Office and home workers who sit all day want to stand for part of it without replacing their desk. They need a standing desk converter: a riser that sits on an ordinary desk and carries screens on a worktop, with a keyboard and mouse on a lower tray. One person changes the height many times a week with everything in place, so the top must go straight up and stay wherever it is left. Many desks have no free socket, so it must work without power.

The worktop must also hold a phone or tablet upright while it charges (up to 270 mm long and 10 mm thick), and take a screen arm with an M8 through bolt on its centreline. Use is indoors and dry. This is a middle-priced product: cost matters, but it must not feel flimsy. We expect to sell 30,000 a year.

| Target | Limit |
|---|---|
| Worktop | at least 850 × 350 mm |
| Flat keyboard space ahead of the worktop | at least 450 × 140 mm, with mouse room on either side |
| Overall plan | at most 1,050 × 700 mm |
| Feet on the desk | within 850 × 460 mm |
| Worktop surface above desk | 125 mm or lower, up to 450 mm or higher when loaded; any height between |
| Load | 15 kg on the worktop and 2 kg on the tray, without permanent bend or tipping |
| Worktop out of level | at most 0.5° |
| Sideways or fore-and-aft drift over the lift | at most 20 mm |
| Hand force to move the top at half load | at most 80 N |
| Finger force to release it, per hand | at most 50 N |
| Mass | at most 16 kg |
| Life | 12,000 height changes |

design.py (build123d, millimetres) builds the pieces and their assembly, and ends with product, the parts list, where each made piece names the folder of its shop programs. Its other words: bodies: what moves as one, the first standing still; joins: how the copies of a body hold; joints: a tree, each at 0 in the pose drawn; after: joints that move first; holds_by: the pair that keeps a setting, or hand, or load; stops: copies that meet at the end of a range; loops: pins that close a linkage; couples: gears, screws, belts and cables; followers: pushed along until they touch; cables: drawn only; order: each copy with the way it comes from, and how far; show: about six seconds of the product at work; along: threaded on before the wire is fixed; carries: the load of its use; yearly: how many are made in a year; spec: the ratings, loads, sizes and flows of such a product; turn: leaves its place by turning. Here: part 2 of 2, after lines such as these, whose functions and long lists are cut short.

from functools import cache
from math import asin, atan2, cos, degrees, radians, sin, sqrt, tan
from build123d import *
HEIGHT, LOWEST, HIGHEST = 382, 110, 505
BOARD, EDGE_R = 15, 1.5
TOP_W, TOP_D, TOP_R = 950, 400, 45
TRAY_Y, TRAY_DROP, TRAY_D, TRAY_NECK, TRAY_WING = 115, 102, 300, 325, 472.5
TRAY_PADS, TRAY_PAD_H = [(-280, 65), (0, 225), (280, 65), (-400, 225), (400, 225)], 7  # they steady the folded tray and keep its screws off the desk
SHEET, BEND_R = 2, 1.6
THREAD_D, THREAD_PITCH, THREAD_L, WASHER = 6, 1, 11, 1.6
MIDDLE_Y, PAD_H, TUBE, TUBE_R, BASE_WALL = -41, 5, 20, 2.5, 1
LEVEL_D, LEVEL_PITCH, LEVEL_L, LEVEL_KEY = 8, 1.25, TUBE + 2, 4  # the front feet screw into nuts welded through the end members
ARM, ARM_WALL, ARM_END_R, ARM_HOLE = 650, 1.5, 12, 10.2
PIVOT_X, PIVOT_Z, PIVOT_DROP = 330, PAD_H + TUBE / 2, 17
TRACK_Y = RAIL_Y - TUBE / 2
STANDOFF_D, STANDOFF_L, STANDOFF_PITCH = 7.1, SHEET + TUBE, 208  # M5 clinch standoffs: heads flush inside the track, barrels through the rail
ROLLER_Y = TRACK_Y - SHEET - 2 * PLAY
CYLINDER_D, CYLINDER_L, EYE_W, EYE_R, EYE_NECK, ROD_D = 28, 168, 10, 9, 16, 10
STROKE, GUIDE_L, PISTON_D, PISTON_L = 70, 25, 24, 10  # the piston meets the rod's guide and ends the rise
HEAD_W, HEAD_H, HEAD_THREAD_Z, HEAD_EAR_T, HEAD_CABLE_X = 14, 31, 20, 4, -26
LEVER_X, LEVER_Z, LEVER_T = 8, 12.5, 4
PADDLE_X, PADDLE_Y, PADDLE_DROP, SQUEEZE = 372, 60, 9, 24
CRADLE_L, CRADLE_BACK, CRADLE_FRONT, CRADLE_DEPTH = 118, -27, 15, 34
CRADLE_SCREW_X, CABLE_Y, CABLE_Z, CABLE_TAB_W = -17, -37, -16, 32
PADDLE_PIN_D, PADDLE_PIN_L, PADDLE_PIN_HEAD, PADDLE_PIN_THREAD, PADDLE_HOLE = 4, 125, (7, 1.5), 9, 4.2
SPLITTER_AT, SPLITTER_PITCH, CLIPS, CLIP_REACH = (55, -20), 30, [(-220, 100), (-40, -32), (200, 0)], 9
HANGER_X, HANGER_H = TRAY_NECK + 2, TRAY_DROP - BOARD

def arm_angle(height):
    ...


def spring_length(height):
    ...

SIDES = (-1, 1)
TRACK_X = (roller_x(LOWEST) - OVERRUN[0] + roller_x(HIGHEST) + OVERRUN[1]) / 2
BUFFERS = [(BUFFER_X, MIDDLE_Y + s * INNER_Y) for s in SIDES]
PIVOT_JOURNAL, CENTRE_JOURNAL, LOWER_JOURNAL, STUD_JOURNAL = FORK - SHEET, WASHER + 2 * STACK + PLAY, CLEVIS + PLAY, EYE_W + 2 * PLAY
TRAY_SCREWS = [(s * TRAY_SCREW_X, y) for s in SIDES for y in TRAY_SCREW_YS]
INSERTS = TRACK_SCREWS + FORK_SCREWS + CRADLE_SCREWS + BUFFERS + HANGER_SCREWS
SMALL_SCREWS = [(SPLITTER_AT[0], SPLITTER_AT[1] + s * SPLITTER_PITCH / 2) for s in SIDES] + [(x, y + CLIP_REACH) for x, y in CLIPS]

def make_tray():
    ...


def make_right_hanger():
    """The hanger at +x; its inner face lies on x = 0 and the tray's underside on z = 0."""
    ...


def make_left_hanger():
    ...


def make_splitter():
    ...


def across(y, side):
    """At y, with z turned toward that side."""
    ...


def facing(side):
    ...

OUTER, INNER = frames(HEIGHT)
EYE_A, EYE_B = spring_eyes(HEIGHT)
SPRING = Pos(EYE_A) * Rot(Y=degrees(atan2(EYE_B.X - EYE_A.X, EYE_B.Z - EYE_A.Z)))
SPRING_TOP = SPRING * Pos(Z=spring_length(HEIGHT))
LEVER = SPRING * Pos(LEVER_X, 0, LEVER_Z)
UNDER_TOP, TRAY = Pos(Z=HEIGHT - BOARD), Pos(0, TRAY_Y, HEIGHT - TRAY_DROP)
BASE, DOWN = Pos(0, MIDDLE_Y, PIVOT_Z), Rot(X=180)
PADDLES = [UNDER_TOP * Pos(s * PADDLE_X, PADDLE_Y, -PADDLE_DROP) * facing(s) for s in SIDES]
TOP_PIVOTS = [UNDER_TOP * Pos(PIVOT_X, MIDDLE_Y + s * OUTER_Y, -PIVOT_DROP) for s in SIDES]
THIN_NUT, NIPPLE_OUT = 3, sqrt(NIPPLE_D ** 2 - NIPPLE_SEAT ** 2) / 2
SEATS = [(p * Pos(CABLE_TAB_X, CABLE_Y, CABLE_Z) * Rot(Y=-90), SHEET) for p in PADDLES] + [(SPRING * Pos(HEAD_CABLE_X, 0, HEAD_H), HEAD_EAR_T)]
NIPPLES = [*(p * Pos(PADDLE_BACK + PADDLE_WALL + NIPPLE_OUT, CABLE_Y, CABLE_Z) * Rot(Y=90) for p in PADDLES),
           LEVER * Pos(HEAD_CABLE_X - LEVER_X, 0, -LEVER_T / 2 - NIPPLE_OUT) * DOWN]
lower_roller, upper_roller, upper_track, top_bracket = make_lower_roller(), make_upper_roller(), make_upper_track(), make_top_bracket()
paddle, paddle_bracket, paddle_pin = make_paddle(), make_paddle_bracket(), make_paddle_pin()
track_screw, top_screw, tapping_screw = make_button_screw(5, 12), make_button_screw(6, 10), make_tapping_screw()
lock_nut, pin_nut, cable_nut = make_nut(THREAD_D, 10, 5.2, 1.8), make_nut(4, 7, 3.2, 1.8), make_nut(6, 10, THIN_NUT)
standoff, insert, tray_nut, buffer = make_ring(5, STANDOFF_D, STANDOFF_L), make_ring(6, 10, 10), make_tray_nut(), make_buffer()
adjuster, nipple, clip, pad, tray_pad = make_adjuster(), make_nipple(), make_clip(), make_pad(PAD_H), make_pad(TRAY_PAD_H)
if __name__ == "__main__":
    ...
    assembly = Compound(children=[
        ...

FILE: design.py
        *[UNDER_TOP * Pos(x, y) * insert for x, y in INSERTS],  # Insert
        *[UNDER_TOP * Pos(x, y, -SHEET) * DOWN * top_screw for x, y in INSERTS],  # Top screw
        *[UNDER_TOP * Pos(TRACK_X, MIDDLE_Y + s * TRACK_Y, -PIVOT_DROP) * facing(s) * upper_track for s in SIDES],  # Upper track
        *[p * facing(s) * top_bracket for p, s in zip(TOP_PIVOTS, SIDES)],  # Top bracket

        *[UNDER_TOP * Pos(x, y) * DOWN * buffer for x, y in BUFFERS],  # Buffer
        *[p * paddle_bracket for p in PADDLES],  # Paddle bracket
        *[p * paddle for p in PADDLES],  # Paddle
        *[p * across(-s * CRADLE_L / 2, -s) * paddle_pin for p, s in zip(PADDLES, SIDES)],  # Paddle pin
        *[p * across(s * CRADLE_L / 2, s) * pin_nut for p, s in zip(PADDLES, SIDES)],  # Pin nut
        *[p * Pos(Z=6) * adjuster for p, _ in SEATS],  # Adjuster
        *[p * Pos(Z=z) * Rot(Z=30) * cable_nut for p, plate in SEATS for z in (0, -plate - THIN_NUT)],  # Adjuster nut
        *[p * nipple for p in NIPPLES],  # Nipple
        UNDER_TOP * Pos(SPLITTER_AT) * make_splitter(),  # Cable splitter-1
        *[UNDER_TOP * Pos(x, y) * clip for x, y in CLIPS],  # Cable clip
        *[UNDER_TOP * Pos(x, y, -1.5) * DOWN * tapping_screw for x, y in SMALL_SCREWS],  # Clip screw
        TRAY * make_tray(),  # Tray-1
        TRAY * Pos(X=-HANGER_X) * make_left_hanger(),  # Left hanger-1
        TRAY * Pos(X=HANGER_X) * make_right_hanger(),  # Right hanger-1
        *[TRAY * Pos(x, y, BOARD) * tray_nut for x, y in TRAY_SCREWS],  # Tray nut
        *[TRAY * Pos(x, y, -SHEET) * DOWN * top_screw for x, y in TRAY_SCREWS],  # Tray screw
        *[TRAY * Pos(x, y) * tray_pad for x, y in TRAY_PADS],  # Tray pad
    ])


# ---------------------------------------------------------------- product

def copies(name, *numbers):
    return [f"{name}-{n}" for n in numbers]


def count(name, last):
    return copies(name, *range(1, last + 1))


def at(place, *point):
    return list((place * Pos(*point)).position)


def way(place, *direction):
    return list((place * Pos(*direction)).position - place.position)


def put(names, *path):
    return {"put": names, "path": [list(move) for move in path]} if path else {"put": names}


def bushes(first):
    """The bushes of one frame, from both sides."""
    return [put(copies("Bush", *range(first + k, first + 8, 2)), (0, 12 * s, 0)) for k, s in enumerate(SIDES)]


def made(folder, material, finish):
    return {"folder": folder, "material": material, "finish": finish}


def bought(name, finish="zinc steel", **more):
    return {"bought": name, "finish": finish, **more}


def thread(male, d, pitch, z0, z1):
    return {"male": male, "d": d, "pitch": pitch, "from": [0, 0, z0], "to": [0, 0, z1]}


def shouldered(folder, material, finish, length):
    return {**made(folder, material, finish), "threads": [thread(True, THREAD_D, THREAD_PITCH, -length - THREAD_PITCH, -length - THREAD_L)]}


LACQUER, POWDER, PLASTIC, BLACK = "#5a5a5c paint", "#434345 paint", "#48484a plastic", "black plastic"
GAS_SPRING = f"locking gas spring 10/28, rigid in compression, stroke {STROKE}, {spring_length(HIGHEST):.1f} between eyes when extended, 1000 N, 1 mm release"
RELEASE_HEAD = f"gas spring release head M10x1 with slotted lever for a Bowden cable, {LEVER_X - HEAD_CABLE_X} mm from pivot to wire"
X, Y, HANDS = [1, 0, 0], [0, 1, 0], ("left", "right")
DROP, RISE = (arm_angle(h) - arm_angle(HEIGHT) for h in (LOWEST, HIGHEST))
WIRE_PULL = -CABLE_Z * sin(radians(SQUEEZE))
LEVER_RATIO = round(degrees(asin(WIRE_PULL / (LEVER_X - HEAD_CABLE_X))) / SQUEEZE, 2)
ROLLERS = [(f"{name}-{n}", body, frame * Pos(Y=s * ROLLER_Y)) for name, body, frame in (("Lower roller", "outer frame", OUTER), ("Upper roller", "inner frame", INNER))
           for n, s in enumerate(SIDES, 1)]
SPLITTER = UNDER_TOP * Pos(*SPLITTER_AT, -5)
LEAVES = [["top", at(seat, 0, 0, 22), way(seat, 0, 0, 1)] for seat, _ in SEATS[:2]]
RUNS = [  # the sheaths: from each paddle to the splitter, and from there down to the release head
    [LEAVES[0], ["top", at(UNDER_TOP, *CLIPS[0], -4), X], ["top", at(UNDER_TOP, -120, CLIPS[0][1], -4), X],
     ["top", at(UNDER_TOP, -90, 30, -3), [0, -1, 0]], ["top", at(UNDER_TOP, *CLIPS[1], -4), X], ["top", at(SPLITTER, -25, 4, 0), X]],
    [LEAVES[1], ["top", at(UNDER_TOP, *CLIPS[2], -4), [-1, 0, 0]], ["top", at(SPLITTER, -25, -74, 0), [-1, 0, 0]], ["top", at(SPLITTER, -25, -4, 0), X]],
    [["top", at(SPLITTER, 25, 0, 0), X], ["cylinder", at(SPRING_TOP, 54, -24, 28), way(SPRING, -0.1, 0, -1)],
     ["cylinder", at(SPRING_TOP, -5, -20, -140), way(SPRING, -0.3, 0.1, -1)], ["rod", at(SEATS[2][0], 0, 0, 22), way(SPRING, 0, 0, -1)]],
]

product = {
    "name": "Standing desk converter",
    "yearly": 30000,
    "pieces": {
        "Worktop": made("worktop", "MDF", LACQUER),
        "Tray": made("tray", "MDF", LACQUER),
        "Trough": made("trough", "ABS", PLASTIC),
        "Left hanger": made("left_hanger", "mild steel S235", POWDER),
        "Right hanger": made("right_hanger", "mild steel S235", POWDER),
        "Rail": made("rail", "structural steel S355", POWDER),
        "End member": made("end_member", "structural steel S355", POWDER),
        "Base bracket": made("base_bracket", "structural steel S355", POWDER),
        "Lower track": made("lower_track", "mild steel S235", POWDER),
        "Left cover": made("left_cover", "ABS", PLASTIC),
        "Left toe cap": made("left_toe", "ABS", PLASTIC),
        "Right cover": made("right_cover", "ABS", PLASTIC),
        "Right toe cap": made("right_toe", "ABS", PLASTIC),
        "Arm": made("arm", "structural steel S355", POWDER),
        "Pivot sleeve": made("pivot_sleeve", "mild steel S235", POWDER),
        "Outer cross member": made("outer_cross", "structural steel S355", POWDER),
        "Inner cross member": made("inner_cross", "structural steel S355", POWDER),
        "Lower lug": made("lower_lug", "mild steel S235", POWDER),
        "Upper lug": made("upper_lug", "structural steel S355", POWDER),
        "Spring stud": shouldered("spring_stud", "cold-heading steel C10C", POWDER, STUD_JOURNAL),
        "Centre bolt": shouldered("centre_bolt", "bolt steel 23MnB4", "zinc steel", CENTRE_JOURNAL),
        "Pivot bolt": shouldered("pivot_bolt", "bolt steel 23MnB4", "blackened steel", PIVOT_JOURNAL),
        "Lower spring bolt": shouldered("lower_spring_bolt", "bolt steel 23MnB4", "blackened steel", LOWER_JOURNAL),
        "Axle": made("axle", "cold-heading steel C10C", POWDER),
        "Axle rod": made("axle_rod", "mild steel S235", POWDER),
        "Lower roller": made("lower_roller", "acetal (POM)", BLACK),
        "Upper roller": made("upper_roller", "acetal (POM)", BLACK),
        "Upper track": made("upper_track", "steel DC01", POWDER),
        "Top bracket": made("top_bracket", "steel DC01", POWDER),
        "Paddle": made("paddle", "PA6-GF30", BLACK),
        "Paddle bracket": made("paddle_bracket", "steel DC01", POWDER),
        "Paddle pin": {**made("paddle_pin", "cold-heading steel C10C", "zinc steel"), "threads": [thread(True, PADDLE_PIN_D, 0.7, PADDLE_PIN_THREAD - PADDLE_PIN_L, -PADDLE_PIN_L)]},
        "Bush": bought("polymer flanged plain bearing 8x10x9.5, 80 MPa", BLACK, material="PA6-GF30", grams=0.5),  # a self-lubricating compound
        "Eye bush": bought("polymer plain bearing 10x12x10, 80 MPa", BLACK, material="PA6-GF30", grams=0.5),  # the same compound
        "Shim": bought("shim washer DIN 988 8x14x0.5", material="steel", grams=0.4),
        "Gas spring cylinder": bought(GAS_SPRING, "black paint", material="steel", grams=360),
        "Gas spring rod": bought(GAS_SPRING, "blackened steel", material="steel", grams=60, threads=[thread(True, ROD_D, 1, 0, 18)]),
        "Gas spring pin": bought(GAS_SPRING, "chrome", material="steel", grams=2),
        "Release head": bought(RELEASE_HEAD, material="zinc", grams=57, threads=[thread(False, ROD_D, 1, HEAD_THREAD_Z, HEAD_H)]),
        "Release lever": bought(RELEASE_HEAD, material="steel", grams=8),
        "Rod nut": bought("ISO4035 M10x1"),
        "Adjuster": bought("Bowden cable adjuster M6x30", material="steel", grams=6, threads=[thread(True, 6, 1, 0, -14)]),
        "Adjuster nut": bought("ISO4035 M6"),
        "Nipple": bought("Bowden cable ball nipple 4.5, cast on its wire", material="zinc", grams=0.5),
        "Cable splitter": bought("Bowden cable splitter, two into one", BLACK, material="PA6", grams=12),
        "Cable clip": bought("nylon P-clip 5", BLACK, material="PA6", grams=1),
        "Insert": bought("screw-in insert nut for wood M6x10", material="steel", grams=3, threads=[thread(True, 10, -2.5, 0, 10), thread(False, 6, 1, 0, 10)]),
        "Top screw": bought("ISO7380 M6x10", "blackened steel"),  # with a locking patch
        "Track screw": bought("ISO7380 M5x12", "blackened steel"),  # with a locking patch
        "Track standoff": bought(f"STANDOFF M5x{STANDOFF_L}"),  # ends just under the rail's coat: the screw clamps the rail to the track, and can't crush it
        "Lock nut": bought("ISO7040 M6", "blackened steel"),
        "Washer": bought("ISO7089 M8"),
        "Nut washer": bought("large washer ISO 7093 6.4x18x1.6", material="steel", grams=2.8),
        "Pin nut": bought("ISO10511 M4"),
        "Tray screw": bought("ISO7380 M6x10", "blackened steel"),  # with a locking patch
        "Tray nut": bought("furniture cap nut M6, knurled barrel 9x14, head 15", "blackened steel", material="steel", grams=6, threads=[thread(False, 6, 1, 1 - BOARD, -2)]),
        "Buffer": bought("screw-on polyurethane buffer 20x30, 90 Shore A, with a steel washer in its floor", "black rubber", material="TPU", grams=9),
        "Cover screw": bought("TAPPING 3.5x9.5"),
        "Clip screw": bought("TAPPING 3.5x9.5"),
        "Base pad": bought(f"FOOT 20x{PAD_H}", "black rubber"),

        "Foot nut": bought("round weld nut M8x22, 14 across", POWDER, material="steel", grams=18, threads=[thread(False, LEVEL_D, LEVEL_PITCH, 0, LEVEL_L)]),
        "Levelling foot": bought("levelling foot M8x22, rubber-faced base 20x5, 4 mm hexagon socket in the stud's end", "black rubber", material="steel", grams=10,
                                 threads=[thread(True, LEVEL_D, LEVEL_PITCH, 0, LEVEL_L)]),
        "Tray pad": bought(f"FOOT 20x{TRAY_PAD_H}", "black rubber"),
    },
    "bodies": {
        "base": count("Rail", 2),
        "outer frame": [*copies("Arm", 1, 2), *count("Pivot sleeve", 4), *count("Bush", 8), "Outer cross member-1", *count("Axle", 2), *count("Lower lug", 2),
                        *count("Centre bolt", 2), *count("Washer", 2), *count("Shim", 2), "Lower spring bolt-1",
                        *count("Nut washer", 3), *copies("Lock nut", 5, 6, 7)],
        "inner frame": [*copies("Arm", 3, 4), *copies("Pivot sleeve", 5, 6, 7, 8), *copies("Bush", *range(9, 17)), "Inner cross member-1", "Axle rod-1",
                        "Upper lug-1", "Spring stud-1", "Nut washer-4", "Lock nut-8"],
        "top": ["Worktop-1", "Trough-1", *count("Insert", len(INSERTS)), *count("Top screw", len(INSERTS)), *count("Upper track", 2), *count("Top bracket", 2),
                *copies("Pivot bolt", 3, 4), *copies("Lock nut", 3, 4), *count("Buffer", 2), *count("Paddle bracket", 2), *count("Paddle pin", 2), *count("Pin nut", 2),
                *count("Adjuster", 2), *count("Adjuster nut", 4), "Cable splitter-1", *count("Cable clip", len(CLIPS)), *count("Clip screw", len(SMALL_SCREWS)),
                "Tray-1", "Left hanger-1", "Right hanger-1", *count("Tray screw", 4), *count("Tray nut", 4), *count("Tray pad", len(TRAY_PADS))],
        "cylinder": ["Gas spring cylinder-1", "Eye bush-1"],
        "rod": ["Gas spring rod-1", "Rod nut-1", "Release head-1", "Adjuster-3", *copies("Adjuster nut", 5, 6)],
        "valve pin": ["Gas spring pin-1"],
        "lever": ["Release lever-1", "Nipple-3"],
        "left paddle": ["Paddle-1", "Nipple-1"],
        "right paddle": ["Paddle-2", "Nipple-2"],
        **{roller.lower(): [roller] for roller, _, _ in ROLLERS},
    },

    "joins": [
        # MIG welds (all round on tubes), made in jigs before powder coating; the beads, which fill the flare at the tubes' corners, are left out
        *[[rail, end, "weld"] for rail in count("Rail", 2) for end in count("End member", 2)],
        *[[bracket, "End member-2", "weld"] for bracket in count("Base bracket", 2)],  # all round, also in the flare of both bends
        *[[f"Foot nut-{n}", f"End member-{n}", "weld"] for n in (1, 2)],  # on top only, where the nut stands proud
        *[[f"Arm-{n}", other, "weld"] for n in (1, 2) for other in ("Outer cross member-1", f"Axle-{n}")],
        *[[f"Arm-{n}", other, "weld"] for n in (3, 4) for other in ("Inner cross member-1", "Axle rod-1")],
        *[[lug, "Outer cross member-1", "weld"] for lug in count("Lower lug", 2)],
        *[[sleeve, f"Arm-{k // 2 + 1}", "weld"] for k, sleeve in enumerate(count("Pivot sleeve", 8))],
        ["Upper lug-1", "Arm-4", "weld"], ["Spring stud-1", "Upper lug-1", "weld"],
        # Bushes in reamed seats; self-clinching standoffs; knurled cap nuts
        *[[bush, f"Pivot sleeve-{k // 2 + 1}", "press"] for k, bush in enumerate(count("Bush", 16))],
        ["Eye bush-1", "Gas spring cylinder-1", "press"],
        *[[standoff, f"Lower track-{k // 2 + 1}", "press"] for k, standoff in enumerate(count("Track standoff", 4))],
        *[[nut, "Tray-1", "press"] for nut in count("Tray nut", 4)],
        # Self-adhesive pads; the trough is taped into its rebate
        *[[f"Base pad-{n}", f"End member-{n}", "glue"] for n in (1, 2)],
        *[[pad, "Tray-1", "glue"] for pad in count("Tray pad", len(TRAY_PADS))],
        ["Trough-1", "Worktop-1", "glue"],
    ],
    "joints": [
        {"name": "lift", "type": "hinge", "on": "base", "moves": "inner frame", "at": at(BASE, PIVOT_X, 0, 0), "axis": Y, "range": [DROP, RISE],
         "after": {"left squeeze": SQUEEZE, "right squeeze": SQUEEZE}, "holds_by": ["Gas spring cylinder-1", "Gas spring rod-1"]},
        {"name": "crossing", "type": "hinge", "on": "inner frame", "moves": "outer frame", "at": at(OUTER, ARM / 2, 0, 0), "axis": Y},
        {"name": "top pivot", "type": "hinge", "on": "outer frame", "moves": "top", "at": at(OUTER, ARM, 0, 0), "axis": Y},
        *[{"name": roller.lower(), "type": "hinge", "on": body, "moves": roller.lower(), "at": at(p), "axis": Y} for roller, body, p in ROLLERS],
        {"name": "spring eye", "type": "hinge", "on": "inner frame", "moves": "cylinder", "at": list(EYE_B), "axis": Y},
        {"name": "stroke", "type": "slide", "on": "cylinder", "moves": "rod", "at": list(EYE_A), "axis": way(SPRING, 0, 0, -1),
         "range": [spring_length(h) - spring_length(HEIGHT) for h in (LOWEST, HIGHEST)]},
        *[{"name": f"{side} squeeze", "type": "hinge", "on": "top", "moves": f"{side} paddle", "at": at(p), "axis": way(p, 0, -1, 0), "range": [0, SQUEEZE], "holds_by": "hand"}
          for side, p in zip(HANDS, PADDLES)],
        {"name": "release", "type": "hinge", "on": "rod", "moves": "lever", "at": at(LEVER), "axis": Y, "range": [0, LEVER_RATIO * SQUEEZE]},
        {"name": "valve", "type": "slide", "on": "rod", "moves": "valve pin", "at": at(SPRING, 0, 0, HEAD_THREAD_Z), "axis": way(SPRING, 0, 0, 1), "range": [0, 2]},
    ],
    "loops": [
        *[{"between": ["base" if body == "outer frame" else "top", roller.lower()], "type": "slot", "at": at(p), "axis": Y, "along": X} for roller, body, p in ROLLERS],
        {"between": ["rod", "outer frame"], "at": list(EYE_A), "axis": Y},
    ],
    "stops": [
        {"joint": "lift", "at": DROP, "between": ["Buffer-1", "Arm-3"]},
        {"joint": "lift", "at": RISE, "between": ["Gas spring rod-1", "Gas spring cylinder-1"]},
        *[{"joint": f"{side} squeeze", "at": angle, "between": [f"Paddle-{n}", f"Paddle bracket-{n}"]} for n, side in enumerate(HANDS, 1) for angle in (0, SQUEEZE)],
    ],
    # The lever follows whichever paddle is squeezed further; the valve's pin pushes it back
    "couples": [{"follows": "release", "drive": f"{side} squeeze", "ratio": LEVER_RATIO, "cable": True} for side in HANDS],
    "followers": [{"joint": "valve", "between": ["Gas spring pin-1", "Release lever-1"], "toward": -1}],
    "cables": [
        *[{"d": 5, "finish": BLACK, "through": run} for run in RUNS],
        *[{"d": 1.5, "finish": "steel", "through": [[f"{side} paddle", at(end), way(end, 0, 0, -1)], *run, *RUNS[2], ["lever", at(NIPPLES[2]), way(SPRING, 0, 0, -1)]]}
          for side, end, run in zip(HANDS, NIPPLES, RUNS)],
    ],
    "order": [
        # The base and its tracks
        put(["End member-2"]), put(count("Rail", 2), (-30, 0, 0)), put(["End member-1"], (-30, 0, 0)), put(count("Base bracket", 2), (0, 0, 30)),
        put(count("Foot nut", 2), (0, 0, 30)),
        *[step for n, s in zip((1, 2), SIDES) for step in (
            {"group": f"track {n}", "steps": [put([f"Lower track-{n}"]), put(copies("Track standoff", 2 * n - 1, 2 * n), (0, -40 * s, 0))]},
            put([f"@track {n}"], (0, -30 * s, 0), (0, 0, 30)), put(copies("Track screw", 2 * n - 1, 2 * n), (0, 20 * s, 0)))],
        # The scissor, with its spring and rollers
        {"group": "scissor", "steps": [
            put(["Outer cross member-1"]), put(["Arm-1"], (0, -30, 0)), put(["Arm-2"], (0, 30, 0)), put(["Axle-1"], (0, 50, 0)), put(["Axle-2"], (0, -50, 0)),
            put(count("Lower lug", 2), way(OUTER, 30, 0, 0)), put(count("Pivot sleeve", 4), (0, 30, 0)), *bushes(1),
            {"group": "inner frame", "steps": [
                put(["Inner cross member-1"]), put(["Arm-3"], (0, -30, 0)), put(["Arm-4"], (0, 30, 0)), put(["Axle rod-1"], (0, 260, 0)),
                put(copies("Pivot sleeve", 5, 6, 7, 8), (0, 30, 0)), put(["Upper lug-1"], way(INNER, 0, 0, 30)), put(["Spring stud-1"], (0, -45, 0)), *bushes(9)]},
            put(["@inner frame"], way(INNER, -ARM, 0, 0)), put(count("Shim", 2), (0, 0, -40)),
            put(count("Washer", 2), (0, -20, 0)), put(count("Centre bolt", 2), (0, -70, 0)), put(count("Nut washer", 2), (0, 20, 0)), put(copies("Lock nut", 5, 6), (0, 20, 0)),
            {"group": "gas spring", "steps": [
                put(["Gas spring cylinder-1", "Gas spring rod-1", "Gas spring pin-1"]), put(["Eye bush-1"], (0, -20, 0)), put(["Rod nut-1"], way(SPRING, 0, 0, -30)),
                put(["Release head-1", "Release lever-1"], way(SPRING, 0, 0, -30))]},
            # Its eye slides onto the stud, and its head swings down between the lugs
            {**put(["@gas spring"], (0, -40, 0), way(SPRING, 0, 0, 600)), "turn": {"at": list(EYE_B), "axis": Y, "angle": 8}},
            put(["Lower spring bolt-1"], (0, -40, 0)), put(["Nut washer-3"], (0, 15, 0), (0, 0, 30)), put(["Lock nut-7"], (0, 15, 0), (0, 0, 30)),
            put(["Nut washer-4"], (0, -20, 0)), put(["Lock nut-8"], (0, -20, 0)),
            *[put([f"Lower roller-{n}", f"Upper roller-{n}"], (0, 50 * s, 0)) for n, s in zip((1, 2), SIDES)]]},
        # Its lower rollers run into the tracks' open ends, and its inner arms swing down into their brackets
        {**put(["@scissor"], (140, 0, 0), (0, 0, 60)), "turn": {"at": at(OUTER), "axis": Y, "angle": -3}},
        *[step for n, s in zip((1, 2), SIDES) for step in (put([f"Pivot bolt-{n}"], (0, -50 * s, 0)), put([f"Lock nut-{n}"], (0, 18 * s, 0)))],
        put(["Left cover-1", "Right cover-1"], (0, 0, 40)), put(["Left toe cap-1", "Right toe cap-1"], (0, 0, 40)),
        put(count("Cover screw", 8), (0, 0, -40)), put(count("Base pad", 2), (0, 0, -20)), put(count("Levelling foot", 2), (0, 0, -30)),
        # The worktop, fitted out face down
        {"group": "worktop", "steps": [
            put(["Worktop-1"]), put(count("Insert", len(INSERTS)), (0, 0, -20)),
            put([*count("Top bracket", 2), *count("Paddle bracket", 2), *count("Buffer", 2)], (0, 0, -20)), put(copies("Top screw", *range(5, 15)), (0, 0, -50)),
            put(count("Paddle", 2), (0, 0, -50)), put(count("Paddle pin", 2), (0, -140, 0)), put(count("Pin nut", 2), (0, 20, 0))]},
        put(["@worktop"], (0, 0, 60)),
        *[step for n, s in zip((1, 2), SIDES) for step in (
            put([f"Pivot bolt-{n + 2}"], (0, -50 * s, 0), (0, 0, -50)), put([f"Lock nut-{n + 2}"], (0, 20 * s, 0)), put([f"Upper track-{n}"], (0, 50 * s, 0)))],
        # The cables are hooked in at the paddles and the release head once scissor and worktop are bolted; the taut wires keep the nipples seated
        *[step for n, s in zip((1, 2), SIDES) for step in (
            put([f"Adjuster nut-{2 * n - 1}"], (0, 0, -30)), put([f"Adjuster-{n}"], (-20 * s, 0, 0), (0, 0, -30)),
            put([f"Adjuster nut-{2 * n}"], (8 * s, 0, 0), (0, 0, -30)), put([f"Nipple-{n}"], (50 * s, 0, 8)))],
        put(["Adjuster nut-5"], way(SPRING, -20, 0, 0)), put(["Adjuster-3"], way(SPRING, 0, 0, 20), way(SPRING, -20, 0, 0)),
        put(["Adjuster nut-6"], way(SPRING, 0, 0, -5), way(SPRING, -20, 0, 0)), put(["Nipple-3"], way(SPRING, 0, 0, -1.5), way(SPRING, -20, 0, 0)),
        put(count("Top screw", 4), (0, 0, -60)), put(["Trough-1"], (0, 0, 30)),
        put(["Cable splitter-1", *count("Cable clip", len(CLIPS))], (0, 0, -20)), put(count("Clip screw", len(SMALL_SCREWS)), (0, 0, -60)),
        # The tray: all its screws are driven from below
        put(["Left hanger-1", "Right hanger-1"], (0, 100, 0)), put(copies("Top screw", *range(15, 21)), (0, 0, -15)),
        {"group": "tray", "steps": [put(["Tray-1"]), put(count("Tray nut", 4), (0, 0, 20))]},
        put(["@tray"], (0, 150, 0)), put(count("Tray screw", 4), (0, 0, -20)), put(count("Tray pad", len(TRAY_PADS)), (0, 0, -20)),
    ],
    "show": [
        {"move": {"left squeeze": SQUEEZE, "right squeeze": SQUEEZE}, "seconds": 0.5},
        {"move": {"lift": DROP}, "seconds": 2},
        {"move": {"lift": RISE}, "seconds": 2.5},
        {"move": {"lift": 0}, "seconds": 1},
        {"move": {"left squeeze": 0, "right squeeze": 0}, "seconds": 0.5},
    ],
    "carries": [{"on": ["Worktop-1"], "newtons": 150}, {"on": ["Tray-1"], "newtons": 20}],
    "spec": {"size": [TOP_W, TOP_D / 2 + TRAY_Y + TRAY_D, HEIGHT], "grams": 12100,
             "work": [{"drive": "right squeeze", "by": "hand", "out": "valve", "travel": 1.5, "newtons": 200}]},
}
